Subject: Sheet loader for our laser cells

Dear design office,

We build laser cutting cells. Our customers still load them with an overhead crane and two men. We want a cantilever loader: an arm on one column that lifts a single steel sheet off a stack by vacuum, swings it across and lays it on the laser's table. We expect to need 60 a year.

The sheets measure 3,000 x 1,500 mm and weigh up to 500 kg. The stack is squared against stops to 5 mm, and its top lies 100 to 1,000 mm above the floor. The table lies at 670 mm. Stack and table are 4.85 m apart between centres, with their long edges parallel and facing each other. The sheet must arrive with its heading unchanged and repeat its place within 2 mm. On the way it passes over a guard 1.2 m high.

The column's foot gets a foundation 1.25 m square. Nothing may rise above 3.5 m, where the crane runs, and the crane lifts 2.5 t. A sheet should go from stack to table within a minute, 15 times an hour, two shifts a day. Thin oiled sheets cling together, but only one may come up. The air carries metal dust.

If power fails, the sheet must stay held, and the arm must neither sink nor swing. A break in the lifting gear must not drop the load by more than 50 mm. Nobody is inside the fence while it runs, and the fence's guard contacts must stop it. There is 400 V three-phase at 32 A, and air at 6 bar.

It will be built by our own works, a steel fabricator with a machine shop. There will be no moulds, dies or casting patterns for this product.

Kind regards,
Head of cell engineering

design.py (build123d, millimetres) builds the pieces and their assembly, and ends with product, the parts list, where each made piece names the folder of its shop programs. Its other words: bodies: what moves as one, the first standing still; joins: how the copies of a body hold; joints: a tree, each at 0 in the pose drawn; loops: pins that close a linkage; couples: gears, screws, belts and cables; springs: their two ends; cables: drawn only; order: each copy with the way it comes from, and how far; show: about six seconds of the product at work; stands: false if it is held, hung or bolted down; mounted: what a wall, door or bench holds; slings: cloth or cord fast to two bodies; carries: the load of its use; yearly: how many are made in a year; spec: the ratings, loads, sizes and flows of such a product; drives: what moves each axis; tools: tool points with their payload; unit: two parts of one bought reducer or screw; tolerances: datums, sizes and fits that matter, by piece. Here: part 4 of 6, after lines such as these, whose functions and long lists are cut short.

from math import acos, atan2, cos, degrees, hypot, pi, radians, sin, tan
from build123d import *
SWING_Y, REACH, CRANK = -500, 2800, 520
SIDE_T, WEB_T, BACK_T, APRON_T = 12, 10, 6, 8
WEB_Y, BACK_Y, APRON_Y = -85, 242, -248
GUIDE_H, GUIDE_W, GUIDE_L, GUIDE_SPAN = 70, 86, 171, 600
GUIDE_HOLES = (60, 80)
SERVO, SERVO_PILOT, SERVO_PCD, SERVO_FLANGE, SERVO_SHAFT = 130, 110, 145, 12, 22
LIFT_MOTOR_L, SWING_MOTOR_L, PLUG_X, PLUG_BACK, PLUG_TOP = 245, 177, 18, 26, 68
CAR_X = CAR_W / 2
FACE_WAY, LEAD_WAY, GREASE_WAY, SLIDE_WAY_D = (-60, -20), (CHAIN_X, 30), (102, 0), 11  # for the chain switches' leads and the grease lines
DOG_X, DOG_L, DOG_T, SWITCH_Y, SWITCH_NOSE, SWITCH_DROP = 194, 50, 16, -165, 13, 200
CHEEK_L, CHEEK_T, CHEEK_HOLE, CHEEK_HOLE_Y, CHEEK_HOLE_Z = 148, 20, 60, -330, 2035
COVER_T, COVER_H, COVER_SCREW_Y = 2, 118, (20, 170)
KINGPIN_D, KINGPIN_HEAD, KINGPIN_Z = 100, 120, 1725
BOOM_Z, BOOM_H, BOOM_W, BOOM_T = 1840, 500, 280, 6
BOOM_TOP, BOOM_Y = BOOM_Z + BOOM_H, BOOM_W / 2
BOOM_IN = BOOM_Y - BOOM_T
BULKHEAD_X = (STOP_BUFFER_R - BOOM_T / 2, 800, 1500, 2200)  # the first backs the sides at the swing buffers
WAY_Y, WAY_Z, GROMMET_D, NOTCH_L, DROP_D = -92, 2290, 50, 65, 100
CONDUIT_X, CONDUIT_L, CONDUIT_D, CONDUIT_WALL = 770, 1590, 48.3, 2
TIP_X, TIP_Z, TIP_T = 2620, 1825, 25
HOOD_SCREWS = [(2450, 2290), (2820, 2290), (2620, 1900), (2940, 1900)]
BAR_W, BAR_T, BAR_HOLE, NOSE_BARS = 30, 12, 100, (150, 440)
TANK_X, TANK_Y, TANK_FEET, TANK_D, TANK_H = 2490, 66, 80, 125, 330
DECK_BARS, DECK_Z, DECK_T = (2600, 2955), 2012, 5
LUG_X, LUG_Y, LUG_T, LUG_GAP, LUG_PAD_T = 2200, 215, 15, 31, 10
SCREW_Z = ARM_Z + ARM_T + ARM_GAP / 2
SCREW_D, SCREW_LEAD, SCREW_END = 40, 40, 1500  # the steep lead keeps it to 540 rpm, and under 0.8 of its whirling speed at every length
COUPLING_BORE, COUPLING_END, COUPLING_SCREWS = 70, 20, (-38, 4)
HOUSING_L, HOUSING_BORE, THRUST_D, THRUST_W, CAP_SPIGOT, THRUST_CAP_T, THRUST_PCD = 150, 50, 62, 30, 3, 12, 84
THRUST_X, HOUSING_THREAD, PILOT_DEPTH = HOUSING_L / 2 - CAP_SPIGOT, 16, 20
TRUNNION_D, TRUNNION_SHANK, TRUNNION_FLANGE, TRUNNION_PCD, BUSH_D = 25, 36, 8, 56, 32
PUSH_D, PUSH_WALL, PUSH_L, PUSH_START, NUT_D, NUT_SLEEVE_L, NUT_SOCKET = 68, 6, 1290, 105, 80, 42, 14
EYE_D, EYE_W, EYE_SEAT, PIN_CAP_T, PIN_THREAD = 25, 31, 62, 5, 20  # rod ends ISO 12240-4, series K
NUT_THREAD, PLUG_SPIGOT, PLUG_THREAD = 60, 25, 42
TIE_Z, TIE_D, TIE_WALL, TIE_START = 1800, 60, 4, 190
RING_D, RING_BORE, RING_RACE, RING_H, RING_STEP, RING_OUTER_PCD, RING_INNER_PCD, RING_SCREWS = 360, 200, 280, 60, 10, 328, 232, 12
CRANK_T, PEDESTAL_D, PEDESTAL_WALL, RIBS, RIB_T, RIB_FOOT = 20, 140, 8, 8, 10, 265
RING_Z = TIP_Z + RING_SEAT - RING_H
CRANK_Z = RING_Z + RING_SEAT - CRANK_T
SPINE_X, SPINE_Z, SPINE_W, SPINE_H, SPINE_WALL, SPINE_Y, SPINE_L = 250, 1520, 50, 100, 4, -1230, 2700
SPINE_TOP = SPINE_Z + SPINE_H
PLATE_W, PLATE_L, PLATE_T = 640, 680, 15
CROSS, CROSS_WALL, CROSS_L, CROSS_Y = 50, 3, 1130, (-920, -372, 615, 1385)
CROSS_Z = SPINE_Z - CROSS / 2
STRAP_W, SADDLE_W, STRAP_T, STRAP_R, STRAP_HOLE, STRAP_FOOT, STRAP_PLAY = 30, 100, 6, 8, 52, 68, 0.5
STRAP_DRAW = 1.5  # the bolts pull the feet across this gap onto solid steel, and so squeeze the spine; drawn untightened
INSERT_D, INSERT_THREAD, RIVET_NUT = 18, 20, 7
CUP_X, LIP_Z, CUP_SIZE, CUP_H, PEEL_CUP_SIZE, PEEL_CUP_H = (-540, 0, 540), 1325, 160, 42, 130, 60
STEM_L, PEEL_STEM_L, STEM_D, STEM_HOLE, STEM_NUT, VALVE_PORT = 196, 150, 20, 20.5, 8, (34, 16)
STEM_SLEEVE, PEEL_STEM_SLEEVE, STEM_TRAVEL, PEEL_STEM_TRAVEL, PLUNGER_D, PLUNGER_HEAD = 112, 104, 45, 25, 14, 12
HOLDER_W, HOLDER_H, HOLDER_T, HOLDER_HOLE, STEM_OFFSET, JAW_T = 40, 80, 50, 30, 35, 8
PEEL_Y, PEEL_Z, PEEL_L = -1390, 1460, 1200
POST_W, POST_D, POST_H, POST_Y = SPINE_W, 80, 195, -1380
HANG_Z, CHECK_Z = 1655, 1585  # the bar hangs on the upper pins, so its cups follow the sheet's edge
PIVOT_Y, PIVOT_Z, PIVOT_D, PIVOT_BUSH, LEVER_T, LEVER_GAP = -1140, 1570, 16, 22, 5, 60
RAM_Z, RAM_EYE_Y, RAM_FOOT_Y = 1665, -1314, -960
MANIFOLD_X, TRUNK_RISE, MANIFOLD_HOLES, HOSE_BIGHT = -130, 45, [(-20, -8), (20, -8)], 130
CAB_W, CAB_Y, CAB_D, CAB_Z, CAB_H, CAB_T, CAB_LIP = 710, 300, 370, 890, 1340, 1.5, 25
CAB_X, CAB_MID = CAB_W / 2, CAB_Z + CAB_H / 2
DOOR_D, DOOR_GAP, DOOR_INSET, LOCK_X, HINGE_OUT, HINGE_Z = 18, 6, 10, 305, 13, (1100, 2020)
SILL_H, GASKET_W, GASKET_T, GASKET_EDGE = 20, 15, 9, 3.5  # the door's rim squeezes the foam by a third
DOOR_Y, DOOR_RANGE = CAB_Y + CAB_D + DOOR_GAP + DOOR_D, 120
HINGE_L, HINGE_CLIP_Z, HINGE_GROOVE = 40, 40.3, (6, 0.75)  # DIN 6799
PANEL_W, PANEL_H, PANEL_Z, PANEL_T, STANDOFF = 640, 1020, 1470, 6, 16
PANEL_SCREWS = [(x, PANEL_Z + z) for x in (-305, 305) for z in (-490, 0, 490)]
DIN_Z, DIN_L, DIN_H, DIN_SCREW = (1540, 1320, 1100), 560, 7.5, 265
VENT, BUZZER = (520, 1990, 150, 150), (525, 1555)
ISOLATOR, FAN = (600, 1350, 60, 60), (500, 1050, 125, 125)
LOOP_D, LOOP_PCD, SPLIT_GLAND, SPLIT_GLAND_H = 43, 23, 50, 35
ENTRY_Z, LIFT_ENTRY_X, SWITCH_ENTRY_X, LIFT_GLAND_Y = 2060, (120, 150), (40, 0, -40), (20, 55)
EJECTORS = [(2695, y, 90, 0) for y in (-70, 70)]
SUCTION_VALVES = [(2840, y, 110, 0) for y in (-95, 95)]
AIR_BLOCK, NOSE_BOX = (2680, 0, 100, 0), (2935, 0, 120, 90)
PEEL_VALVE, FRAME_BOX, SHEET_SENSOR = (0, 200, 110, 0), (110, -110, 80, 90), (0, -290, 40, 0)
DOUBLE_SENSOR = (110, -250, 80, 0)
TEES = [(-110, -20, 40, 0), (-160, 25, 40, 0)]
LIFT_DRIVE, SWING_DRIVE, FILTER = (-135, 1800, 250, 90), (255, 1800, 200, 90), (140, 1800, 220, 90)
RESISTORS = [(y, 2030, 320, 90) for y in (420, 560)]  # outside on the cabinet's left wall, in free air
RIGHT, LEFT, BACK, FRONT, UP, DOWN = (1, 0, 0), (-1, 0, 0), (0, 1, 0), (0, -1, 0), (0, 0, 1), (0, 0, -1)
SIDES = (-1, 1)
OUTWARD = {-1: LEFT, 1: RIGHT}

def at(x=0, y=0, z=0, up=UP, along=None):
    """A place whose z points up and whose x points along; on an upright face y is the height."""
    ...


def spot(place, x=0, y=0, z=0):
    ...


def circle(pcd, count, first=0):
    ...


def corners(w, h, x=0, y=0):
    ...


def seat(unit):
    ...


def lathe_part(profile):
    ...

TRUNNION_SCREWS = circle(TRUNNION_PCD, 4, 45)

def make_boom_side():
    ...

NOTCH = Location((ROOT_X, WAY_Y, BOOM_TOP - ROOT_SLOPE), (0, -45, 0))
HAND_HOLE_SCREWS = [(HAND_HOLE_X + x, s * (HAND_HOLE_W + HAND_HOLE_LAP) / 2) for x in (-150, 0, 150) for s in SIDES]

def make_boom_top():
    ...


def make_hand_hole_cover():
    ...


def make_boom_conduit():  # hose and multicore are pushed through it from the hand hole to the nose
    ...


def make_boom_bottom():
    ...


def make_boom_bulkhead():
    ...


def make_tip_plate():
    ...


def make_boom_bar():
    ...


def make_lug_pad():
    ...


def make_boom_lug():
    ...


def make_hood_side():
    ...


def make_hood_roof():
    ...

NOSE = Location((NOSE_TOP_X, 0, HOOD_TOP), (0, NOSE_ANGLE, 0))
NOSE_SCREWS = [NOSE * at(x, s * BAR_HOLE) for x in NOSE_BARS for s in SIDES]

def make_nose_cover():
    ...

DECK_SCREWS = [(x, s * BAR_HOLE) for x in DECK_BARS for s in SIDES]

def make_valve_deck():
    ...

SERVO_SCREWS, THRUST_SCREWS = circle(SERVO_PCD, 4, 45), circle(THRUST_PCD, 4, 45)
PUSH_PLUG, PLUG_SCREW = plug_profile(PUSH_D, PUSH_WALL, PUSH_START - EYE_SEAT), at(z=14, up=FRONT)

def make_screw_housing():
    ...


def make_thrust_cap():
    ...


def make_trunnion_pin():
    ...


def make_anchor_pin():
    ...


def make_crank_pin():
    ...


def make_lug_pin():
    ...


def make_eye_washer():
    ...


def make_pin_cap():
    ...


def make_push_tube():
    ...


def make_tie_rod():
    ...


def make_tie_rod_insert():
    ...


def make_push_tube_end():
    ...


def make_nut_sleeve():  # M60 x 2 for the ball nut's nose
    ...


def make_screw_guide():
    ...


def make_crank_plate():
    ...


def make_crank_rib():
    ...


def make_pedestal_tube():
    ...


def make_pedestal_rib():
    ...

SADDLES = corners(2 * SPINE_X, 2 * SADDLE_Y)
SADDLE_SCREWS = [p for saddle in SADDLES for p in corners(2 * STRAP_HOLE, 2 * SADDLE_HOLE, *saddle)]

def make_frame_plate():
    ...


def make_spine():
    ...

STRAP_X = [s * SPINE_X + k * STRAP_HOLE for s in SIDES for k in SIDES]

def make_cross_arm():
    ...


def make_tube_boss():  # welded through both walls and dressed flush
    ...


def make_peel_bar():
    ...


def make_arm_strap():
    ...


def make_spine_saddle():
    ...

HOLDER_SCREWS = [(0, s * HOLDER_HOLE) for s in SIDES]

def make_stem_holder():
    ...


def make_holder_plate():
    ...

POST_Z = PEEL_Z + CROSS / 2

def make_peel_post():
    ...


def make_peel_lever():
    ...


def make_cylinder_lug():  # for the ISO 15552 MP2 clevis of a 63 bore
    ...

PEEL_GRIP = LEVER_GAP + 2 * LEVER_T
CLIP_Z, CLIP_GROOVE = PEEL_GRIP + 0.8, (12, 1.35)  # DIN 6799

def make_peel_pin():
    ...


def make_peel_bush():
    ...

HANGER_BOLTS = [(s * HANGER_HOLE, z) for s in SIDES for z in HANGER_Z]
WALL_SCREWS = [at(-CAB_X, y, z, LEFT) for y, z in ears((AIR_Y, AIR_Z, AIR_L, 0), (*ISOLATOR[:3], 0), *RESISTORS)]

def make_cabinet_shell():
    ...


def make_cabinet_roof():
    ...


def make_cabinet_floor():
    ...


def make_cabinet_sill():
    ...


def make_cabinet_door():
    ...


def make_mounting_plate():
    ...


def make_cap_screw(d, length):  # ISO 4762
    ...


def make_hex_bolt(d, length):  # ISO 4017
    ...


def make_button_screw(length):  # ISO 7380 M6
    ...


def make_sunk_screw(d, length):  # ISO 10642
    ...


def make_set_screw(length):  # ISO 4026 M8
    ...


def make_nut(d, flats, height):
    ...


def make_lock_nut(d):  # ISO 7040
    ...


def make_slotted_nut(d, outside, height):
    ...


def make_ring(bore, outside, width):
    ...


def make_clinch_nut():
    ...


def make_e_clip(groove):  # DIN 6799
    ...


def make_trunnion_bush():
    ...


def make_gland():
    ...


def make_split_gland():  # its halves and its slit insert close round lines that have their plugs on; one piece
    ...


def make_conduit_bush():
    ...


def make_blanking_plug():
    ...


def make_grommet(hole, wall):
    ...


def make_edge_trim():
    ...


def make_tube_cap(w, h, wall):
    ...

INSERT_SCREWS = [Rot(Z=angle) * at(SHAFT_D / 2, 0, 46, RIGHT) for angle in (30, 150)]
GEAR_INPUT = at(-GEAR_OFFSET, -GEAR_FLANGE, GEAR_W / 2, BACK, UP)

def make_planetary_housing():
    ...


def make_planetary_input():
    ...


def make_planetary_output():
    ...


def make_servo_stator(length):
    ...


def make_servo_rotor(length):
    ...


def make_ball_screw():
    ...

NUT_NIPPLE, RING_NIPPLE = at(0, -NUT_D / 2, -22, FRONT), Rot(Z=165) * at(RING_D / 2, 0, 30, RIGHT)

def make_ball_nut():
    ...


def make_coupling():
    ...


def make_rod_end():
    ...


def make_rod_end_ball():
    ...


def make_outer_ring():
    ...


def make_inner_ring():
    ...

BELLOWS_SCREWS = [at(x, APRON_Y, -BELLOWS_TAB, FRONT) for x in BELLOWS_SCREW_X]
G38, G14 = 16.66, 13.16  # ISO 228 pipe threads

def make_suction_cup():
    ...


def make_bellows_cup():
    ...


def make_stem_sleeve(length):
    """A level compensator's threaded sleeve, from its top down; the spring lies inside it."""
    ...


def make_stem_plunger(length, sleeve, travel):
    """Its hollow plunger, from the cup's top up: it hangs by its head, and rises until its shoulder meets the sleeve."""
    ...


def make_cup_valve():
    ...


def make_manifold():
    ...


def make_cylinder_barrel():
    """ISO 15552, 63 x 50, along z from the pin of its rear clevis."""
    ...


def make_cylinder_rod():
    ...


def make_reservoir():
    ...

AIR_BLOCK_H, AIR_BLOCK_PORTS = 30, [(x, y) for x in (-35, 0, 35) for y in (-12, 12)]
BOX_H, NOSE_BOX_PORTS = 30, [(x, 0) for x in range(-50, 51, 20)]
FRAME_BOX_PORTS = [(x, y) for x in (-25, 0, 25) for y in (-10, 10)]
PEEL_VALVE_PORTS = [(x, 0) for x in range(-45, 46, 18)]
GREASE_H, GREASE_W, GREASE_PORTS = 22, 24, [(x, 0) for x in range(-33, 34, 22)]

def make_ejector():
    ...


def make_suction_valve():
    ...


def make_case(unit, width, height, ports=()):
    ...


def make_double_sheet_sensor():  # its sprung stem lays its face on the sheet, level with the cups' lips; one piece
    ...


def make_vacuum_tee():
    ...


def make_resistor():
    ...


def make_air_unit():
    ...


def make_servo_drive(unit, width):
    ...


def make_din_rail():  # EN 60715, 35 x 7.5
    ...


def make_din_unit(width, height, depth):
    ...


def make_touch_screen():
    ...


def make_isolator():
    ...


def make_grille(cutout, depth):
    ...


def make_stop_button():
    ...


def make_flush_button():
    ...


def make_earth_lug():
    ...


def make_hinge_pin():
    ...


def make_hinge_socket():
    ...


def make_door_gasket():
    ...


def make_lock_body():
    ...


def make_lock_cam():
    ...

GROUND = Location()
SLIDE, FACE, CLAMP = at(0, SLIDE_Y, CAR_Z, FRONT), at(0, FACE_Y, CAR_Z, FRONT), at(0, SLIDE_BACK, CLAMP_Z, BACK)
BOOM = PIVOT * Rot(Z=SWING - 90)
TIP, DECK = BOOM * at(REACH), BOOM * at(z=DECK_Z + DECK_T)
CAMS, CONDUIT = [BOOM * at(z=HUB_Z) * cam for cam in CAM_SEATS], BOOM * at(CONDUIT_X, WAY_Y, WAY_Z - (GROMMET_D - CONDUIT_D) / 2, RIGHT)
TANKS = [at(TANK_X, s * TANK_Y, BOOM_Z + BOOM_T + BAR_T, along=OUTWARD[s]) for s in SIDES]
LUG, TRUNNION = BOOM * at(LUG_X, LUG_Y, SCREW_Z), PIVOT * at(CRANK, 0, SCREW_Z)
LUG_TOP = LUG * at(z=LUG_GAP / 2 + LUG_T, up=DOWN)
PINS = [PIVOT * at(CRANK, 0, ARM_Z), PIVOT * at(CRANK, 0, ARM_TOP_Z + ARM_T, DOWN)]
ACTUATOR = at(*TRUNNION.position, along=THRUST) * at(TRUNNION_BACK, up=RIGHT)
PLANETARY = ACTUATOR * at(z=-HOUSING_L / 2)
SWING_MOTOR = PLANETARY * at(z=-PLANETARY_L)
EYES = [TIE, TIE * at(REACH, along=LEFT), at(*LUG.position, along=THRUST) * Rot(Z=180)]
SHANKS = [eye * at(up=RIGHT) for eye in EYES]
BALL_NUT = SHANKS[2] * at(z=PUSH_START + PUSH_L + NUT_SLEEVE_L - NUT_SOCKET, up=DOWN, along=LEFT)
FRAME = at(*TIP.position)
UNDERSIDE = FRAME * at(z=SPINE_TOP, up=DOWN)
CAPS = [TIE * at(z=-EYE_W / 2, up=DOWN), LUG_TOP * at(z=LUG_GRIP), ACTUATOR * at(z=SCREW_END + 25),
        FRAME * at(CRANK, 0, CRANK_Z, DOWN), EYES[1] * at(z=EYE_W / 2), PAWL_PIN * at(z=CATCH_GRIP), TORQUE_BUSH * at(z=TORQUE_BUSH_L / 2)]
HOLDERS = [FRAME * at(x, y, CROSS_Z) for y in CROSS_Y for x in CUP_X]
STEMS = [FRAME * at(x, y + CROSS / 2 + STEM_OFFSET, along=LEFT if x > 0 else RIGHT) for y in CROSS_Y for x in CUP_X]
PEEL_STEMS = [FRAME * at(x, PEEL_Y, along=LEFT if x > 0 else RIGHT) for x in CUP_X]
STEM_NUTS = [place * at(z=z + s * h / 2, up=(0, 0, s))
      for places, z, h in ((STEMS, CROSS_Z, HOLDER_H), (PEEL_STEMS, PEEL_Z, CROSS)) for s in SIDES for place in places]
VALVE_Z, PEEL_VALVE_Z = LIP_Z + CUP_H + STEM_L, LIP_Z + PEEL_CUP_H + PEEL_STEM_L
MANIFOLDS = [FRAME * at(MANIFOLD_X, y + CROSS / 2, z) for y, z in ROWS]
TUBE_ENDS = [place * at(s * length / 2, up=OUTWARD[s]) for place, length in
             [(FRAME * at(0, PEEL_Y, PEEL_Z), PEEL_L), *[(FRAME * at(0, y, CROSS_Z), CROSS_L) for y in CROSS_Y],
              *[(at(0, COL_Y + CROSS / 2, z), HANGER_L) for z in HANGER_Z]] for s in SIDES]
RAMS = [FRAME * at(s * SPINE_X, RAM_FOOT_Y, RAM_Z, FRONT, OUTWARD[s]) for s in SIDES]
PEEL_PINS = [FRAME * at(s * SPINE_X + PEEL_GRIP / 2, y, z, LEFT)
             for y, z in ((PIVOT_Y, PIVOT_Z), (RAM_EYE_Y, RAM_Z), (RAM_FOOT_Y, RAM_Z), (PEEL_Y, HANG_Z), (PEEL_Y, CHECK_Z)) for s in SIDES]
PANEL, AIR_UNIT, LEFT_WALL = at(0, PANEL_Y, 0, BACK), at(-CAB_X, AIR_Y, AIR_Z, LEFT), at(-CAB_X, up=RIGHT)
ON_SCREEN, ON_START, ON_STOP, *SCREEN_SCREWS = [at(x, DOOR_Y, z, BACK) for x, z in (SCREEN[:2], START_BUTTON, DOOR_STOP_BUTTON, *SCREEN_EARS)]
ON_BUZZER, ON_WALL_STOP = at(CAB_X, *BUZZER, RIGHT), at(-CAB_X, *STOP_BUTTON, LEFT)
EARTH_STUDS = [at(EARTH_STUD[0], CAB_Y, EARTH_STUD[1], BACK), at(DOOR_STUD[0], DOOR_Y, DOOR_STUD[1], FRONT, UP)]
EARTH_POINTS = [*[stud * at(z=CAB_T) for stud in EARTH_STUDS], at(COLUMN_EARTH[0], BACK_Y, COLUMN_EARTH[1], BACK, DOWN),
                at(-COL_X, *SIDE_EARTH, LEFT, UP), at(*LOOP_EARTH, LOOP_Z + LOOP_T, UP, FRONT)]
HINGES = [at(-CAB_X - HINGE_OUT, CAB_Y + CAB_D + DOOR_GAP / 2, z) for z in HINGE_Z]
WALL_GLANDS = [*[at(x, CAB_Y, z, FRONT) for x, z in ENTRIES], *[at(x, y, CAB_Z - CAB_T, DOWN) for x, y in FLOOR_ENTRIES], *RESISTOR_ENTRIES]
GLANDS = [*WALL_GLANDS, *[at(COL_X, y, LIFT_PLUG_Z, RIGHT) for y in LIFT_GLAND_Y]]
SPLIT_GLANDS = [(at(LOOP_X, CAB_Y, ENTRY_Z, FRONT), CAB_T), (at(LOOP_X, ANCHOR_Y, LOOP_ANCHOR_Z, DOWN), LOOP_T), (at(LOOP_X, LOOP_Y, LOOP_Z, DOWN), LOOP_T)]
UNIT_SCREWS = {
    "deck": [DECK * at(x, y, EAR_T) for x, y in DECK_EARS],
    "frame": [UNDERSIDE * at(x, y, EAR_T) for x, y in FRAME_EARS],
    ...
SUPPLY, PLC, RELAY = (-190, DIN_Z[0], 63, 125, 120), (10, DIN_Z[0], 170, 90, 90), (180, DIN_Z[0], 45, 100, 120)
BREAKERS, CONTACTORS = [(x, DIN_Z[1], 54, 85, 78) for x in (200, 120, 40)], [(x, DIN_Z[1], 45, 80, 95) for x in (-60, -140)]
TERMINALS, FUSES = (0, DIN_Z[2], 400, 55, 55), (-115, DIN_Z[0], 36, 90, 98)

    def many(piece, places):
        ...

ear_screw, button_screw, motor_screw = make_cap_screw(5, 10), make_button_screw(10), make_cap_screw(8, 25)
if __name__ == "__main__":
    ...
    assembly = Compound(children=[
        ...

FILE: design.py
        *many(make_boom_side(), [BOOM * at(y=y, up=FRONT) for y in (-BOOM_IN, BOOM_Y)]),  # Boom side
        BOOM * make_boom_top(),  # Boom top-1
        BOOM * at(z=BOOM_Z) * make_boom_bottom(),  # Boom bottom-1
        *many(make_boom_bulkhead(), [BOOM * at(x, up=RIGHT) for x in BULKHEAD_X]),  # Boom bulkhead
        TIP * at(z=TIP_Z + TIP_T, up=DOWN) * make_tip_plate(),  # Tip plate-1
        CONDUIT * make_boom_conduit(),  # Boom conduit-1
        *many(make_conduit_bush(), [CONDUIT * at(up=DOWN), CONDUIT * at(z=CONDUIT_L)]),  # Conduit bush
        BOOM * at(z=BOOM_TOP) * make_hand_hole_cover(),  # Hand hole cover-1
        *many(button_screw, [BOOM * at(x, y, BOOM_TOP + COVER_T) for x, y in HAND_HOLE_SCREWS]),  # Hand hole screw
        *many(make_boom_bar(), [*[BOOM * at(TANK_X + s * TANK_FEET, 0, BOOM_Z + BOOM_T) for s in SIDES],
              *[BOOM * at(x, 0, DECK_Z - BAR_T) for x in DECK_BARS], *[BOOM * NOSE * at(x, 0, -COVER_T - BAR_T) for x in NOSE_BARS]]),  # Boom bar
        BOOM * at(LUG_X - 20, BOOM_Y, SCREW_Z, BACK) * make_lug_pad(),  # Lug pad-1
        *many(make_boom_lug(), [LUG * at(z=z) for z in (-LUG_GAP / 2 - LUG_T, LUG_GAP / 2)]),  # Boom lug
        *many(make_hood_side(), [BOOM * at(y=y, up=FRONT) for y in (-BOOM_Y, BOOM_Y + COVER_T)]),  # Hood side
        BOOM * make_hood_roof(),  # Hood roof-1
        *many(button_screw, [BOOM * at(x, s * (BOOM_Y + COVER_T), z, (0, s, 0)) for s in SIDES for x, z in HOOD_SCREWS]),  # Hood screw
        BOOM * make_nose_cover(),  # Nose cover-1
        *many(button_screw, [BOOM * place for place in NOSE_SCREWS]),  # Nose screw

        ACTUATOR * make_screw_housing(),  # Screw housing-1
        *many(make_trunnion_bush(), [TRUNNION * at(z=s * SERVO / 2, up=(0, 0, s)) for s in SIDES]),  # Trunnion bush
        *many(make_blanking_plug(), [ACTUATOR * at(-SERVO / 2, 0, z, LEFT) for z in COUPLING_SCREWS]),  # Blanking plug
        PINS[0] * make_anchor_pin(),  # Anchor pin-1
        PINS[1] * make_trunnion_pin(),  # Trunnion pin-1
        *many(make_sunk_screw(6, 20), [pin * at(x, y, -TRUNNION_FLANGE, DOWN) for pin in PINS for x, y in TRUNNION_SCREWS]),  # Trunnion screw
        SWING_MOTOR * make_servo_stator(SWING_MOTOR_L),  # Swing motor stator-1
        SWING_MOTOR * make_servo_rotor(SWING_MOTOR_L),  # Swing motor rotor-1
        PLANETARY * make_planetary_housing(),  # Planetary housing-1
        PLANETARY * make_planetary_input(),  # Planetary input-1
        PLANETARY * make_planetary_output(),  # Planetary output-1
        *many(make_cap_screw(8, 100), [SWING_MOTOR * at(x, y, -SERVO_FLANGE, DOWN) for x, y in SERVO_SCREWS]),  # Swing motor screw
        ACTUATOR * make_coupling(),  # Coupling-1
        ACTUATOR * make_ball_screw(),  # Ball screw-1
        ACTUATOR * at(z=THRUST_X - THRUST_W) * make_ring(30, 45, THRUST_W),  # Thrust bearing inner ring-1
        ACTUATOR * at(z=THRUST_X - THRUST_W) * make_ring(45.1, THRUST_D, THRUST_W),  # Thrust bearing outer ring-1
        ACTUATOR * at(z=THRUST_X - THRUST_W - 18) * make_slotted_nut(30, 45, 18),  # Screw lock nut-1
        ACTUATOR * at(z=HOUSING_L / 2) * make_thrust_cap(),  # Thrust cap-1
        ACTUATOR * at(z=HOUSING_L / 2 + 2) * make_ring(SCREW_D, 52, 7),  # Screw seal-1
        *many(motor_screw, [ACTUATOR * at(x, y, HOUSING_L / 2 + THRUST_CAP_T) for x, y in THRUST_SCREWS]),  # Thrust cap screw
        BALL_NUT * make_ball_nut(),  # Ball nut-1
        BALL_NUT * make_nut_sleeve(),  # Nut sleeve-1
        BALL_NUT * PLUG_SCREW * at(z=NUT_THREAD / 2 + 8) * make_set_screw(8),  # Nut set screw-1
        ACTUATOR * at(z=SCREW_END) * make_screw_guide(),  # Screw guide-1
        SHANKS[2] * at(z=PUSH_START) * make_push_tube(),  # Push tube-1
        SHANKS[2] * at(z=EYE_SEAT) * make_push_tube_end(),  # Push tube end-1
        SHANKS[2] * at(z=EYE_SEAT) * PLUG_SCREW * at(z=20) * make_set_screw(8),  # Rod end set screw-1
        LUG_TOP * make_lug_pin(),  # Lug pin-1
        *many(make_eye_washer(), [LUG * at(z=-s * LUG_GAP / 2, up=(0, 0, s)) for s in SIDES]),  # Eye washer
        SHANKS[0] * at(z=TIE_START) * make_tie_rod(),  # Tie rod-1
        *many(make_tie_rod_insert(), [shank * at(z=EYE_SEAT) for shank in SHANKS[:2]]),  # Tie rod insert
        *many(make_rod_end(), EYES),  # Rod end
        *many(make_rod_end_ball(), EYES),  # Rod end ball
        *many(make_nut(24, 36, 12), [shank * at(z=EYE_SEAT, up=DOWN) for shank in SHANKS]),  # Rod end lock nut
        *many(make_pin_cap(), CAPS),  # Pin cap
        *many(make_hex_bolt(12, 20), [cap * at(z=PIN_CAP_T) for cap in CAPS[:3] + CAPS[5:]]),  # Pin cap bolt with thread lock
        FRAME * at(CRANK, 0, CRANK_Z + CRANK_T) * make_crank_pin(),  # Crank pin-1
        CAPS[3] * at(z=PIN_CAP_T) * make_hex_bolt(12, 100),  # Crank bolt-1
        CAPS[4] * at(z=PIN_CAP_T) * make_lock_nut(12),  # Crank nut-1

        TIP * at(z=RING_Z) * make_inner_ring(),  # Slewing bearing inner ring-1
        FRAME * at(z=RING_Z) * make_outer_ring(),  # Slewing bearing outer ring-1
        *many(make_cap_screw(12, 45), [TIP * at(x, y, TIP_Z + TIP_T) for x, y in circle(RING_INNER_PCD, RING_SCREWS, 15)]),  # Inner ring screw
        *many(make_cap_screw(12, 55), [FRAME * at(x, y, RING_Z + RING_H - RING_STEP - 13) for x, y in circle(RING_OUTER_PCD, RING_SCREWS)]),  # Outer ring screw
        FRAME * at(z=CRANK_Z) * make_crank_plate(),  # Crank plate-1
        FRAME * at(0, RIB_T / 2, CRANK_Z, FRONT) * make_crank_rib(),  # Crank rib-1
        FRAME * at(z=SPINE_TOP + PLATE_T) * make_pedestal_tube(),  # Pedestal tube-1
        *many(make_pedestal_rib(), [FRAME * Rot(Z=(k + 0.5) * 360 / RIBS) * at(0, RIB_T / 2, SPINE_TOP + PLATE_T, FRONT) for k in range(RIBS)]),  # Pedestal rib
        FRAME * at(z=SPINE_TOP) * make_frame_plate(),  # Frame plate-1
        *many(make_spine(), [FRAME * at(s * SPINE_X, SPINE_Y, PIVOT_Z, BACK) for s in SIDES]),  # Spine
        *many(make_tube_cap(SPINE_W, SPINE_H, SPINE_WALL),
              [FRAME * at(s * SPINE_X, y, PIVOT_Z, up) for y, up in ((SPINE_Y, FRONT), (SPINE_Y + SPINE_L, BACK)) for s in SIDES]),  # Spine cap
        *many(make_spine_saddle(), [UNDERSIDE * at(x, y, STRAP_DRAW) for x, y in SADDLES]),  # Spine saddle
        *many(make_hex_bolt(10, 20), [UNDERSIDE * at(x, y, STRAP_DRAW + STRAP_T) for x, y in SADDLE_SCREWS]),  # Saddle bolt with thread lock
        *many(make_cross_arm(), [FRAME * at(0, y, CROSS_Z) for y in CROSS_Y]),  # Cross arm
        *many(make_tube_cap(CROSS, CROSS, CROSS_WALL), TUBE_ENDS),  # Tube cap
        *many(make_arm_strap(), [FRAME * at(s * SPINE_X, y, SPINE_Z + STRAP_DRAW) for y in CROSS_Y for s in SIDES]),  # Arm strap
        *many(make_hex_bolt(10, 20), [FRAME * at(x, y, SPINE_Z + STRAP_DRAW + STRAP_T) for y in CROSS_Y for x in STRAP_X]),  # Strap bolt
        *many(make_tube_boss(), [*[FRAME * at(x, y, SPINE_Z) for y in CROSS_Y for x in STRAP_X], *[at(x, CAB_Y, z, BACK) for x, z in HANGER_BOLTS]]),  # Tube boss
        *many(make_stem_holder(), [place * at(y=CROSS / 2, up=BACK) for place in HOLDERS]),  # Stem holder
        *many(make_holder_plate(), [place * at(y=-CROSS / 2, up=FRONT) for place in HOLDERS]),  # Holder plate
        *many(make_cap_screw(8, 70), [place * at(x, -CROSS / 2 - JAW_T, z, FRONT) for place in HOLDERS for x, z in HOLDER_SCREWS]),  # Holder screw
        *many(make_stem_sleeve(STEM_SLEEVE), [place * at(z=VALVE_Z - PLUNGER_HEAD) for place in STEMS]),  # Level compensator

        *many(make_stem_plunger(STEM_L, STEM_SLEEVE, STEM_TRAVEL), [place * at(z=LIP_Z + CUP_H) for place in STEMS]),  # Compensator plunger
        *many(make_stem_sleeve(PEEL_STEM_SLEEVE), [place * at(z=PEEL_VALVE_Z - PLUNGER_HEAD) for place in PEEL_STEMS]),  # Short level compensator
        *many(make_stem_plunger(PEEL_STEM_L, PEEL_STEM_SLEEVE, PEEL_STEM_TRAVEL), [place * at(z=LIP_Z + PEEL_CUP_H) for place in PEEL_STEMS]),  # Short compensator plunger
        *many(make_nut(STEM_D, 27, STEM_NUT), STEM_NUTS),  # Stem nut
        *many(make_suction_cup(), [place * at(z=LIP_Z) for place in STEMS]),  # Suction cup
        *many(make_bellows_cup(), [place * at(z=LIP_Z) for place in PEEL_STEMS]),  # Bellows suction cup
        *many(make_cup_valve(), [place * at(z=z) for places, z in ((STEMS, VALVE_Z), (PEEL_STEMS, PEEL_VALVE_Z)) for place in places]),  # Shut-off valve
        *many(make_manifold(), MANIFOLDS),  # Manifold
        *many(make_ring(5, RIVET_NUT, 11), [place * at(x, 0, z, FRONT) for place in MANIFOLDS for x, z in MANIFOLD_HOLES]),  # Rivet nut
        *many(make_cap_screw(5, 60), [place * at(x, HOLDER_T, z, BACK) for place in MANIFOLDS for x, z in MANIFOLD_HOLES]),  # Manifold screw

        FRAME * at(0, PEEL_Y, PEEL_Z) * make_peel_bar(),  # Peel bar-1
        *many(make_peel_post(), [FRAME * at(s * SPINE_X, POST_Y, POST_Z) for s in SIDES]),  # Peel post
        *many(make_tube_cap(POST_W, POST_D, CROSS_WALL), [FRAME * at(s * SPINE_X, POST_Y, POST_Z + POST_H) for s in SIDES]),  # Post cap
        *many(make_peel_lever(), [FRAME * at(s * SPINE_X + x, PIVOT_Y, PIVOT_Z, RIGHT) for x in (-PEEL_GRIP / 2, LEVER_GAP / 2) for s in SIDES]),  # Peel lever
        *many(make_peel_bush(), [FRAME * at(s * SPINE_X + k * SPINE_W / 2, y, z, OUTWARD[-k])
              for y, z in ((PIVOT_Y, PIVOT_Z), (PEEL_Y, HANG_Z)) for k in SIDES for s in SIDES]),  # Peel bush
        *many(make_cylinder_lug(), [FRAME * at(s * SPINE_X, RAM_FOOT_Y, SPINE_TOP) for s in SIDES]),  # Cylinder lug
        *many(make_cylinder_barrel(), RAMS),  # Cylinder barrel
        *many(make_cylinder_rod(), RAMS),  # Cylinder rod
        *many(make_peel_pin(), PEEL_PINS),  # Peel pin
        *many(make_e_clip(CLIP_GROOVE[0]), [place * at(z=CLIP_Z) for place in PEEL_PINS]),  # E-clip

        *many(make_reservoir(), [BOOM * tank for tank in TANKS]),  # Vacuum reservoir
        BOOM * at(z=DECK_Z) * make_valve_deck(),  # Valve deck-1
        *many(make_cap_screw(6, 12), [*[BOOM * at(x, y, BOOM_Z + BOOM_T + BAR_T + 4) for x, y in corners(2 * TANK_FEET, 2 * BAR_HOLE, TANK_X)],
              *[DECK * at(x, y) for x, y in DECK_SCREWS]]),  # Deck screw with thread lock
        *many(make_ejector(), [DECK * seat(unit) for unit in EJECTORS]),  # Ejector
        *many(make_suction_valve(), [DECK * seat(unit) for unit in SUCTION_VALVES]),  # Vacuum valve
        DECK * seat(AIR_BLOCK) * make_case(AIR_BLOCK, 50, AIR_BLOCK_H, AIR_BLOCK_PORTS),  # Air distributor-1
        DECK * seat(NOSE_BOX) * make_case(NOSE_BOX, 32, BOX_H, NOSE_BOX_PORTS),  # Boom junction box-1
        UNDERSIDE * seat(PEEL_VALVE) * make_case(PEEL_VALVE, 32, BOX_H, PEEL_VALVE_PORTS),  # Peel valve-1
        UNDERSIDE * seat(FRAME_BOX) * make_case(FRAME_BOX, 44, BOX_H, FRAME_BOX_PORTS),  # Frame junction box-1
        UNDERSIDE * seat(SHEET_SENSOR) * make_case(SHEET_SENSOR, 32, BOX_H, [(-10, 0), (10, 0)]),  # Sheet sensor-1
        UNDERSIDE * seat(DOUBLE_SENSOR) * make_double_sheet_sensor(),  # Double sheet sensor-1
        *many(make_vacuum_tee(), [UNDERSIDE * seat(unit) for unit in TEES]),  # Vacuum tee
        *many(ear_screw, [place for places in UNIT_SCREWS.values() for place in places]),  # Unit screw

        at() * make_cabinet_shell(),  # Cabinet shell-1
        at(z=CAB_Z + CAB_H) * make_cabinet_roof(),  # Cabinet roof-1
        at(z=CAB_Z - CAB_T) * make_cabinet_floor(),  # Cabinet floor-1
        *many(make_cabinet_sill(), [at(0, CAB_Y + CAB_D, z, FRONT) for z in (CAB_Z, CAB_Z + CAB_H - SILL_H)]),  # Cabinet sill
        at(0, CAB_Y + CAB_D, CAB_MID, BACK) * make_door_gasket(),  # Door gasket-1
        *many(make_hex_bolt(10, 16), [at(x, CAB_Y + CAB_T, z, BACK) for x, z in HANGER_BOLTS]),  # Hanger bolt
        at(0, DOOR_Y, CAB_MID, FRONT) * make_cabinet_door(),  # Cabinet door-1
        *many(make_hinge_pin(), HINGES),  # Hinge pin half
        *many(make_hinge_socket(), HINGES),  # Hinge socket half
        *many(make_e_clip(HINGE_GROOVE[0]), [hinge * at(z=HINGE_CLIP_Z) for hinge in HINGES]),  # Hinge clip
        at(LOCK_X, DOOR_Y, CAB_MID, BACK) * make_lock_body(),  # Lock body-1
        at(LOCK_X, DOOR_Y, CAB_MID, BACK, RIGHT) * make_lock_cam(),  # Lock cam-1
        *many(make_nut(22, 27, 5), [at(LOCK_X, DOOR_Y, CAB_MID, BACK),
              *[place * at(z=-CAB_T, up=DOWN) for place in (ON_START, ON_STOP, ON_BUZZER, ON_WALL_STOP)]]),  # Panel nut
        *many(make_ring(6, 8.7, STANDOFF), [at(x, CAB_Y, z, BACK) for x, z in PANEL_SCREWS]),  # Standoff
        *many(lathe_part([(0, 0), (6, 0), (6, 16, 0.6), (0, 16)]), EARTH_STUDS),  # Earth stud
        *many(make_ring(6.4, 11, 0.7), EARTH_POINTS),  # Earth lock washer
        *many(make_earth_lug(), [place * at(z=0.7) for place in EARTH_POINTS]),  # Earth lug
        *many(make_nut(6, 10, 5.2), [place * at(z=1.7) for place in EARTH_POINTS[:2]]),  # Earth nut
        *many(button_screw, [place * at(z=1.7) for place in EARTH_POINTS[2:]]),  # Earth screw
        PANEL * at(z=-PANEL_T) * make_mounting_plate(),  # Mounting plate-1
        *many(make_button_screw(16), [PANEL * at(x, y) for x, y in PANEL_SCREWS]),  # Mounting plate screw
        PANEL * seat(LIFT_DRIVE) * make_servo_drive(LIFT_DRIVE, 100),  # Lift amplifier-1
        PANEL * seat(SWING_DRIVE) * make_servo_drive(SWING_DRIVE, 80),  # Swing amplifier-1
        *many(make_resistor(), [LEFT_WALL * seat(unit) * at(up=DOWN) for unit in RESISTORS]),  # Braking resistor
        PANEL * seat(FILTER) * make_case(FILTER, 60, 90),  # Mains filter-1
        *many(make_din_rail(), [PANEL * at(0, z) for z in DIN_Z]),  # DIN rail
        PANEL * at(*SUPPLY[:2]) * make_din_unit(*SUPPLY[2:]),  # Power supply-1
        PANEL * at(*PLC[:2]) * make_din_unit(*PLC[2:]),  # PLC-1
        PANEL * at(*RELAY[:2]) * make_din_unit(*RELAY[2:]),  # Safety relay-1
        *many(make_din_unit(*BREAKERS[0][2:]), [PANEL * at(*unit[:2]) for unit in BREAKERS[:2]]),  # Circuit breaker
        PANEL * at(*BREAKERS[2][:2]) * make_din_unit(*BREAKERS[2][2:]),  # Control circuit breaker-1
        PANEL * at(*FUSES[:2]) * make_din_unit(*FUSES[2:]),  # Fuse module-1
        *many(make_din_unit(*CONTACTORS[0][2:]), [PANEL * at(*unit[:2]) for unit in CONTACTORS]),  # Contactor
        PANEL * at(*TERMINALS[:2]) * make_din_unit(*TERMINALS[2:]),  # Terminal strip-1
        ON_SCREEN * make_touch_screen(),  # Touch screen-1
        ON_START * make_flush_button(),  # Start button-1
        ON_BUZZER * make_flush_button(),  # Vacuum alarm-1
        *many(make_stop_button(), [ON_WALL_STOP, ON_STOP]),  # Emergency stop button
        at(-CAB_X, *ISOLATOR[:2], LEFT) * make_isolator(),  # Main switch-1
        at(-CAB_X, *FAN[:2], LEFT) * make_grille(FAN, 70),  # Filter fan-1
        at(CAB_X, *VENT[:2], RIGHT) * make_grille(VENT, 20),  # Outlet vent-1
        AIR_UNIT * make_air_unit(),  # Air service unit-1
        *many(make_clinch_nut(), [place * at(z=-CAB_T, up=DOWN) for place in WALL_SCREWS + SCREEN_SCREWS]),  # Clinch nut
        *many(make_gland(), GLANDS),  # Cable gland
        *many(make_nut(20, 24, 5), [place * at(z=-CAB_T, up=DOWN) for place in WALL_GLANDS]),  # Gland nut
        *many(make_split_gland(), [place for place, _ in SPLIT_GLANDS]),  # Split gland
        *many(make_nut(SPLIT_GLAND, 58, 7), [place * at(z=-wall, up=DOWN) for place, wall in SPLIT_GLANDS]),  # Split gland nut
        *many(make_grommet(CHEEK_HOLE, CHEEK_T), [*[at(x, CHEEK_HOLE_Y, CHEEK_HOLE_Z, RIGHT) for x in (-CAR_X, CAR_X - CHEEK_T)], FACE * at(*FACE_WAY)]),  # Cheek grommet
        BOOM * NOTCH * make_edge_trim(),  # Edge trim-1
        TIP * at(z=DECK_Z) * make_grommet(DROP_D, DECK_T),  # Deck grommet-1
        FRAME * at(z=SPINE_TOP) * make_grommet(DROP_D, PLATE_T),  # Frame grommet-1
        *many(make_grommet(GROMMET_D, BOOM_T), [at(sum(LIFT_ENTRY_X) / 2, BACK_Y, ENTRY_Z, FRONT), BOOM * at(BULKHEAD_X[0], WAY_Y, WAY_Z, RIGHT)]),  # Grommet
    ])


# Pieces

def n(name, first=1, last=None):
    """Copies by name: n("Pin") the one, n("Pin", 3) the first three, n("Pin", 2, 4) the second to the fourth."""
    return [f"{name}-{k}" for k in (range(first, last + 1) if last else range(1, first + 1))]


def ones(*names):
    return [f"{name}-1" for name in names]


def unit_screws(*where):
    owners = [name for name, places in UNIT_SCREWS.items() for _ in places]
    return [f"Unit screw-{k}" for k, name in enumerate(owners, 1) if name in where]


def made(material, finish, *names):
    return {name: {"folder": name.lower().replace(" ", "_"), "material": material, "finish": finish} for name in names}


def unit(name, finish, grams=None, material="steel", **more):
    return {"bought": name, "finish": finish, "material": material, **({"grams": grams} if grams else {}), **more}


def thread(male, d, pitch, z0, z1, place=GROUND):
    return {"male": male, "d": d, "pitch": pitch, "from": spot(place, z=z0), "to": spot(place, z=z1)}


def plunger_threads(length):
    return [thread(True, G38, 1.337, 0, -10), thread(False, G14, 1.337, length, length - 9)]


BELLOWS_THREADS = [thread(False, 6, 1, -APRON_T, -APRON_T - 8, place) for place in BELLOWS_SCREWS]
S235, S355, DC01, C45 = "mild steel S235", "structural steel S355", "steel DC01", "steel C45"
BLACK, GREY, MID_GREY = "#222222 paint", "#424244 paint", "#68686a paint"
ORANGE, WHITE, PALE = "#ee3508 paint", "#f0ece8 paint", "#cfd0d8 paint"
ZINC, BRIGHT, BLUED, PLASTIC, RUBBER = "zinc steel", "steel", "blackened steel", "black plastic", "black rubber"
GUIDE = "linear guide size 45 (HGR45 profile rail with HGH45HA blocks)"
HEAD_BEARING = "flanged ball bearing unit UCF210, sealed, with set screws"
REDUCER = "shaft-mounted two-stage hypoid-helical gearbox 90:1, 1200 N m, hollow output 50 with retaining disc"
SWING_REDUCER = "short planetary gearbox 4:1, 60 N m (120 at peak), 130 flange, keyed shafts 22"
COMPENSATOR = "sprung level compensator G3/8, M20 x 1.5, 45 travel, 196 long, non-rotating"
SHORT_COMPENSATOR = "sprung level compensator G3/8, M20 x 1.5, 25 travel, 150 long, non-rotating"
LIFT_SERVO = "AC servo motor 400 V 3.8 kW 15 N m 2500 rpm, 130 flange, with 20 N m brake and multi-turn absolute encoder"
SWING_SERVO = "AC servo motor 400 V 2 kW 9.55 N m 2000 rpm (3000 at most), 130 flange, with 16 N m brake and multi-turn absolute encoder"
TAPER = "taper roller bearing 30220, 100 x 180 x 37"
SUPPORT = "angular contact ball bearing pair 30TAC62B DB, 30 x 62 x 30"
BALL_SCREW = "ball screw 40 x 40 with machined ends and preloaded screw-in nut with wipers"
ROD_END = "rod end bearing SA25T/K, M24 x 2"
SLEWING = "four-point slewing ring bearing 200 x 360 x 60, sealed"
CYLINDER = "air cylinder ISO 15552, bore 63, stroke 50, 6 bar, with rear clevis, rod eye and two reed switches"
HINGE, LOCK = "weld-on hinge 80 with grooved pin and 120 degree stop", "quarter-turn cam lock"

PIECES = {
    **made(S235, BLACK, "Base plate", "Gusset", "Left side", "Right side", "Column web", "Column back", "Apron", "Rail pad", "Cap bar",
           "Buffer ledge", "Axle fork", "Shelf", "Shelf gusset", "Cabinet hanger", "Loop anchor", "Column cap", "Lintel", "Bearing pad",
           "Web rib", "Apron cleat"),
    **made(S355, BLACK, "Slide plate", "Slide rib", "Neck", "Switch dog", "Face plate", "Lower bracket", "Upper bracket", "Bracket rib",
           "Yoke cheek", "Yoke rib", "Arm plate", "Arm web", "Arm end", "Sensor bar", "Loop bracket", "Catch lug", "Catch rack", "Torque pin", "Torque arm"),
    **made("spring steel", BRIGHT, "Catch spring"),
    **made(DC01, BLACK, "Hatch", "Pivot cover", "Pivot cover top"),
    **made(C45, BRIGHT, "Head shaft", "Sprocket", "Idler sprocket", "Idler axle", "Kingpin", "Anchor pin", "Trunnion pin"),
    **made(C45, ZINC, "Lug pin", "Catch pin", "Crank pin", "Peel pin", "Pin cap", "Thrust cap"),
    **made(C45, BLUED, "Chain clamp", "Screw housing", "Axle spacer", "Seal sleeve", "Fall catch"),
    **made(S235, ZINC, "Chain keeper", "Kingpin keeper", "Valve deck"),
    **made(S355, MID_GREY, "Arm strap", "Spine saddle", "Holder plate"),
    **made(S355, ZINC, "Nut sleeve", "Push tube", "Push tube end"),
    **made(S355, MID_GREY, "Tie rod", "Tie rod insert"),
    **made(S355, ORANGE, "Boom hub", "Hub collar", "Hub cheek", "Root plate", "Boom side", "Boom top", "Boom bottom", "Boom bulkhead",
           "Tip plate", "Boom bar", "Lug pad", "Boom lug"),
    **made(DC01, ORANGE, "Hood side", "Hood roof", "Hand hole cover"),
    **made(DC01, WHITE, "Nose cover"),
    **made(S235, ORANGE, "Crank plate", "Crank rib", "Pedestal tube", "Pedestal rib", "Frame plate", "Boom conduit", "Swing cam"),
    **made(S235, GREY, "Spine", "Cross arm", "Peel bar", "Peel post", "Peel lever", "Cylinder lug", "Tube boss"),
    **made("aluminium 6061-T6", "dark grey anodised aluminium", "Stem holder"),
    **made("phosphor bronze", "bronze", "Peel bush", "Eye washer", "Screw guide"),
    **made(DC01, PALE, "Cabinet shell", "Cabinet roof", "Cabinet floor", "Cabinet sill", "Cabinet door"),
    **made("aluminium 5052-H32", "aluminium", "Mounting plate"),
    **{name: {"bought": size} for size, *names in (
        ("ISO4762 M5x10", "Unit screw", "Cable clamp screw"), ("ISO4762 M5x60", "Manifold screw"), ("ISO4762 M6x12", "Deck screw with thread lock"),
        ("ISO4762 M8x25", "Motor screw", "Thrust cap screw"), ("ISO4762 M8x70", "Holder screw"), ("ISO4762 M10x25", "Kingpin screw"),
        ("ISO4762 M8x100", "Swing motor screw"), ("ISO10642 M8x25", "Apron screw"), ("ISO4017 M12x25", "Shaft end bolt with thread lock"),
        ("ROD M10x160", "Take-up stud"), ("ISO4762 M12x25", "Slide screw"), ("ISO4762 M12x40", "Rail screw"),
        ("ISO4762 M12x45", "Inner ring screw"), ("ISO4762 M12x55", "Outer ring screw"), ("ISO4762 M12x160", "Gearbox screw"),
        ("ISO4762 M14x35", "Head bearing screw"), ("ISO4762 M16x50", "Yoke screw"),
        ("ISO7380 M6x10", "Hatch screw", "Cover screw", "Earth screw"), ("ISO7380 M6x16", "Bellows screw", "Mounting plate screw"),
        ("ISO10642 M6x20", "Trunnion screw"), ("ISO10642 M10x50", "Cap screw"), ("ISO10642 M10x25", "Chain keeper screw"),
        ("ISO4026 M8x12", "Set screw"), ("ISO4026 M8x8", "Bearing set screw", "Rod end set screw", "Nut set screw"),
        ("ISO4017 M10x16", "Hanger bolt"), ("ISO4017 M10x20", "Saddle bolt with thread lock", "Strap bolt"),
        ("ISO4017 M12x30", "Push screw"), ("ISO4017 M12x20", "Pin cap bolt with thread lock"), ("ISO4017 M12x100", "Crank bolt"),
        ("ISO7040 M10", "Take-up nut"), ("ISO7040 M12", "Crank nut"),
        ("ISO4035 M24x2", "Rod end lock nut"), ("ISO2338 25x50", "Yoke dowel", "Clamp dowel"), ("ISO2338 12x120", "Chain feeler"), ("DIN6799 12", "E-clip"),
        ("DIN6799 6", "Hinge clip"), ("CLINCH M5", "Clinch nut"), ("STUD M6x16", "Earth stud"), ("ISO4032 M6", "Earth nut"),
        ("BEARING 6205", "Idler bearing inner ring", "Idler bearing outer ring")) for name in names},
    "Hood screw": {"bought": "ISO7380 M6x10", "finish": ORANGE},
    "Hand hole screw": {"bought": "ISO7380 M6x10", "finish": ORANGE},
    "Cam screw with thread lock": {"bought": "ISO7380 M6x16", "finish": ORANGE},
    "Nose screw": {"bought": "ISO7380 M6x10", "finish": WHITE},
    "Standoff": {"bought": "STANDOFF M6x16", "finish": PALE},
    "Guide rail": unit(GUIDE, BRIGHT, 27800),
    "Guide block": unit(GUIDE, BRIGHT, 3610, threads=[thread(False, 12, 1.75, GUIDE_H, GUIDE_H - 17, at(*p)) for p in corners(*GUIDE_HOLES)]),
    "Lift buffer": unit("polyurethane buffer 40 x 40 with M8 stud", RUBBER, 90, "rubber", threads=[thread(True, 8, 1.25, 0, -16)]),
    "Swing buffer": unit("solid polyurethane buffer 80 x 20 with M12 stud, 200 J", RUBBER, 260, "rubber", threads=[thread(True, 12, 1.75, 0, -16)]),
    "Slow-down switch": unit("inductive safety switch M18, flush, senses 5, 24 V, two outputs, with lock nut and angled M12 plug",
          "nickel", 70, "brass", threads=[thread(True, 18, 1, 0, -SWITCH_NOSE)]),
    "Slack chain switch": unit("slack chain switch 24 V with sprung shoe and two break contacts", PLASTIC, 90, "PA6-GF30"),
    "Lead clip": unit("P-clip for a cable of 6, M5", PLASTIC, material="PA6"),
    "Proximity switch": unit("inductive limit switch M18, flush, senses 5, 24 V PNP, with lock nut and angled M12 plug",
          "nickel", 70, "brass", threads=[thread(True, 18, 1, 0, -SWITCH_NOSE)]),
    "Lower bellows": unit("pleated way cover of coated fabric, 390 wide, 140 to 2150 long, with steel end frame and guide frame", "#1c1c1c fabric", 2000, "fabric",
                          threads=BELLOWS_THREADS),
    "Upper bellows": unit("pleated way cover of coated fabric, 390 wide, 130 to 2150 long, with steel end frame", "#1c1c1c fabric", 1900, "fabric",
                          threads=BELLOWS_THREADS),
    "Sprocket key": unit("parallel key DIN 6885 A 18 x 11 x 160", BRIGHT),
    "Gearbox key": unit("parallel key DIN 6885 A 14 x 9 x 110", BRIGHT),
    "Head bearing housing": unit(HEAD_BEARING, BLACK, 1700, "cast iron"),
    "Head bearing insert": unit(HEAD_BEARING, BRIGHT, 800, threads=[thread(False, 8, 1.25, 6.5, 0, place) for place in INSERT_SCREWS]),
    "Circlip": unit("internal circlip DIN 472 52 x 2", BLUED, material="spring steel", flexible=True),
    "Chain": unit("roller chain ISO 606 16B-1, 25.4 pitch, 238 links with connecting link", BLUED, 16300),
    "Gearbox housing": unit(REDUCER, "#3a3a3e paint", 42000, "cast iron", threads=[thread(False, 8, 1.25, 0, 16, GEAR_INPUT * at(*p)) for p in SERVO_SCREWS]),
    "Gearbox output": unit(REDUCER, BRIGHT, 8500),
    "Gearbox input": unit(REDUCER, BRIGHT, 1500),
    "Gearbox layshaft": unit(REDUCER, BRIGHT, 2200),
    "Gearbox bearing cap": unit(REDUCER, ZINC, 80),
    "Torque bush": unit("rubber-metal bush 25 x 50 x 45, 8 kN radial", BLUED, 240),
    "Planetary housing": unit(SWING_REDUCER, "#1e1e1e paint", 3400, "aluminium"),
    "Planetary input": unit(SWING_REDUCER, BRIGHT, 450),
    "Planetary output": unit(SWING_REDUCER, BRIGHT, 1050),
    "Lift motor stator": unit(LIFT_SERVO, "#9a9a96 paint", 9500, "aluminium"),
    "Lift motor rotor": unit(LIFT_SERVO, BRIGHT, 4300),
    "Swing motor stator": unit(SWING_SERVO, "#1e1e1e paint", 6500, "aluminium"),
    "Swing motor rotor": unit(SWING_SERVO, BRIGHT, 3200),
    "Kingpin lock nut": unit("self-locking shaft nut KM20, M100 x 2", BLUED, threads=[thread(False, KINGPIN_D, 2, 0, 18)]),
    "Swing bearing cone": unit(TAPER, BRIGHT, 2500),
    "Swing bearing outer ring": unit(TAPER, BRIGHT, 1200),
    "Grease nipple": unit("grease nipple DIN 71412 A M8 x 1", ZINC, threads=[thread(True, 8, 1, 0, -5.5)]),
    "Grease block": unit("remote greasing block, four ways M8 x 1 to tube 4", ZINC, 380,
          threads=[thread(False, 8, 1, GREASE_H, GREASE_H - 7, at(*p)) for p in GREASE_PORTS]),
    "Hub seal": unit("radial lip seal 140 x 180 x 12", RUBBER, 170, "rubber NBR"),
    "Trunnion bush": unit("sintered bronze flanged bush ISO 2795 25 x 32 x 20", "bronze", material="bronze"),
    "Blanking plug": unit("blanking plug M20 x 1.5", PLASTIC, material="PA6", threads=[thread(True, 20, 1.5, 0, -8)]),
    "Coupling": unit("bellows coupling 66 x 68, keyed clamp hubs 22 / 22, 80 N m (120 at peak)", "aluminium", 600, "aluminium"),
    "Ball screw": unit(BALL_SCREW, BRIGHT, 13800,
          threads=[thread(True, 30, 1.5, THRUST_X - THRUST_W + 2, 22), thread(False, 12, 1.75, SCREW_END + 25, SCREW_END + 3)]),
    "Ball nut": unit(BALL_SCREW, BRIGHT, 2400, threads=[thread(True, NUT_THREAD, 2, 0, 24), thread(False, 8, 1, 0, -7, NUT_NIPPLE)]),
    "Thrust bearing inner ring": unit(SUPPORT, BRIGHT, 200),
    "Thrust bearing outer ring": unit(SUPPORT, BRIGHT, 250),
    "Screw lock nut": unit("precision lock nut M30 x 1.5", BLUED, threads=[thread(False, 30, 1.5, 0, 18)]),
    "Screw seal": unit("radial lip seal 40 x 52 x 7", RUBBER, 10, "rubber NBR"),
    "Rod end": unit(ROD_END, ZINC, 480, threads=[thread(True, 24, 2, 38, 94, at(up=RIGHT))]),
    "Rod end ball": unit(ROD_END, BRIGHT, 120),
    "Slewing bearing inner ring": unit(SLEWING, ORANGE, 11000,
          threads=[thread(False, 12, 1.75, RING_H, RING_H - 26, at(*p)) for p in circle(RING_INNER_PCD, RING_SCREWS, 15)]),
    "Slewing bearing outer ring": unit(SLEWING, ORANGE, 13500, threads=[thread(False, 8, 1, 0, -7, RING_NIPPLE)]),
    "Spine cap": unit("ribbed tube insert 100 x 50", PLASTIC, material="LDPE"),
    "Tube cap": unit("ribbed tube insert 50 x 50", PLASTIC, material="LDPE"),
    "Post cap": unit("ribbed tube insert 80 x 50", PLASTIC, material="LDPE"),
    "Level compensator": unit(COMPENSATOR, ZINC, 160, threads=[thread(True, STEM_D, 1.5, 0, -STEM_SLEEVE)]),
    "Compensator plunger": unit(COMPENSATOR, ZINC, 220, threads=plunger_threads(STEM_L)),
    "Short level compensator": unit(SHORT_COMPENSATOR, ZINC, 140, threads=[thread(True, STEM_D, 1.5, 0, -PEEL_STEM_SLEEVE)]),
    "Short compensator plunger": unit(SHORT_COMPENSATOR, ZINC, 160, threads=plunger_threads(PEEL_STEM_L)),
    "Stem nut": unit("thin nut M20 x 1.5, 27 across flats", ZINC, threads=[thread(False, STEM_D, 1.5, 0, STEM_NUT)]),
    "Suction cup": unit("flat suction cup 160 on a metal plate, G3/8", RUBBER, 450, "rubber NBR", threads=[thread(False, G38, 1.337, CUP_H, CUP_H - 14)]),
    "Bellows suction cup": unit("bellows suction cup 130 on a metal plate, G3/8", RUBBER, 380,
          "rubber NBR", threads=[thread(False, G38, 1.337, PEEL_CUP_H, PEEL_CUP_H - 14)]),
    "Shut-off valve": unit("elbow hand valve G1/4 with push-in 8", PLASTIC, 60, "brass", threads=[thread(True, G14, 1.337, 0, -8)]),
    "Manifold": unit("vacuum manifold, push-in 2 x 12 and 3 x 8, with end stopper", "black anodised aluminium", 600, "aluminium"),
    "Cylinder barrel": unit(CYLINDER, "#8c8c8a paint", 1700, "aluminium"),
    "Cylinder rod": unit(CYLINDER, "chrome", 750),
    "Vacuum reservoir": unit("vacuum reservoir 3.6 l with foot plate", GREY, 2900),
    "Vacuum tee": unit("vacuum tee block, push-in 3 x 12", "black anodised aluminium", 170, "aluminium"),
    "Ejector": unit("multistage ejector 340 l/min with 24 V 2 W valve, check valve and silencer", PLASTIC, 520, "PA6-GF30"),
    "Vacuum valve": unit("bistable 3/2 vacuum valve 24 V 4 W with blow-off, bleed, filter and vacuum switch", "aluminium", 850, "aluminium"),
    "Air distributor": unit("air distributor block, six push-in ports", "aluminium", 330, "aluminium"),
    "Peel valve": unit("5/3 solenoid valve 24 V 3 W, centre exhausted, with twin outlets and throttles", PLASTIC, 260, "aluminium"),
    "Carriage junction box": unit("junction box 24 V, six keyed sockets at 18 pitch", PLASTIC, 150, "PA6"),
    "Boom junction box": unit("junction box 24 V, six keyed sockets in line", PLASTIC, 170, "PA6"),
    "Frame junction box": unit("junction box 24 V, six keyed M12 sockets", PLASTIC, 150, "PA6"),
    "Sheet sensor": unit("ultrasonic distance sensor 24 V, 50 to 800, M12 socket", PLASTIC, 60, "PA6"),
    "Double sheet sensor": unit("one-sided magnetic double-sheet sensor for steel, 24 V, on a sprung stem with 45 travel, M12 socket", "aluminium", 600, "aluminium"),
    "Hinge pin half": unit(HINGE, PALE, material=S235),
    "Hinge socket half": unit(HINGE, PALE, material=S235),
    "Lock body": unit(LOCK, "chrome", 40, "zinc", threads=[thread(True, 22, 1.5, -CAB_T, 7)]),
    "Lock cam": unit(LOCK, "chrome", 40),
    "Panel nut": unit("panel nut M22 x 1.5", ZINC, threads=[thread(False, 22, 1.5, 0, 5)]),
    "Lift amplifier": unit("servo amplifier 400 V 12 A, 30 A peak, with safe torque-off, chopper and brake output", PLASTIC, 4200, "PC-ABS V0"),
    "Swing amplifier": unit("servo amplifier 400 V 8 A, 20 A peak, with safe torque-off, safe limited speed, chopper and brake output", PLASTIC, 2700, "PC-ABS V0"),
    "Braking resistor": unit("braking resistor 60 ohm 1000 W, IP54, with heat shield, touch guard and thermal cut-out", "aluminium", 3200, "aluminium"),
    "Mains filter": unit("three-phase mains filter 400 V 20 A", ZINC, 1300),
    "DIN rail": unit("top-hat rail EN 60715 35 x 7.5, 560 long", ZINC),
    "Power supply": unit("DIN-rail power supply 400 V to 24 V 10 A", "aluminium", 1000, "aluminium"),
    "PLC": unit("DIN-rail PLC 24 V, 24 inputs, 16 outputs, EtherCAT and Ethernet", "dark grey plastic", 600, "PC-ABS V0"),
    "Safety relay": unit("DIN-rail safety relay 24 V with delayed contacts", "yellow plastic", 300, "PC-ABS V0"),
    "Circuit breaker": unit("DIN-rail circuit breaker 400 V, 3 poles, 20 A", "white plastic", 350, "PA6 V0"),
    "Control circuit breaker": unit("DIN-rail circuit breaker 400 V, 3 poles, 6 A", "white plastic", 350, "PA6 V0"),
    "Fuse module": unit("DIN-rail electronic fuse 24 V, four channels of 3 A", "grey plastic", 130, "PA6 V0"),
    "Contactor": unit("DIN-rail contactor 400 V 25 A, coil 24 V", "grey plastic", 480, "PA6 V0"),
    "Terminal strip": unit("DIN-rail terminal strip 400 V 32 A with earth terminals", "grey plastic", 700, "PA6 V0"),
    "Earth lock washer": unit("serrated lock washer DIN 6798 A 6.4", ZINC),
    "Earth lug": unit("ring lug M6 for 6 mm2", "tin", material="copper"),
    "Touch screen": unit("touch panel 24 V 8 W", PLASTIC, 650, "PC-ABS V0"),
    "Emergency stop button": unit("emergency stop button 22, two break contacts", "red plastic", 60, "PA6 V0", threads=[thread(True, 22, 1.5, 0, -12)]),
    "Start button": unit("flush push button 22, 24 V, one make contact", "stainless steel", 45, "PA6 V0", threads=[thread(True, 22, 1.5, 0, -12)]),
    "Vacuum alarm": unit("flashing panel buzzer 22, 24 V 1 W", "stainless steel", 45, "PA6 V0", threads=[thread(True, 22, 1.5, 0, -12)]),
    "Main switch": unit("lockable main switch 400 V 32 A with earth terminal", "yellow plastic", 280, "PA6 V0"),
    "Filter fan": unit("clip-in filter fan 24 V 6 W", "light grey plastic", 550, "ABS V0"),
    "Outlet vent": unit("clip-in outlet filter", PLASTIC, 200, "ABS V0"),
    "Air service unit": unit("lockable valve, filter regulator and pressure switch G1/2, 10 bar", "aluminium", 1500, "aluminium"),
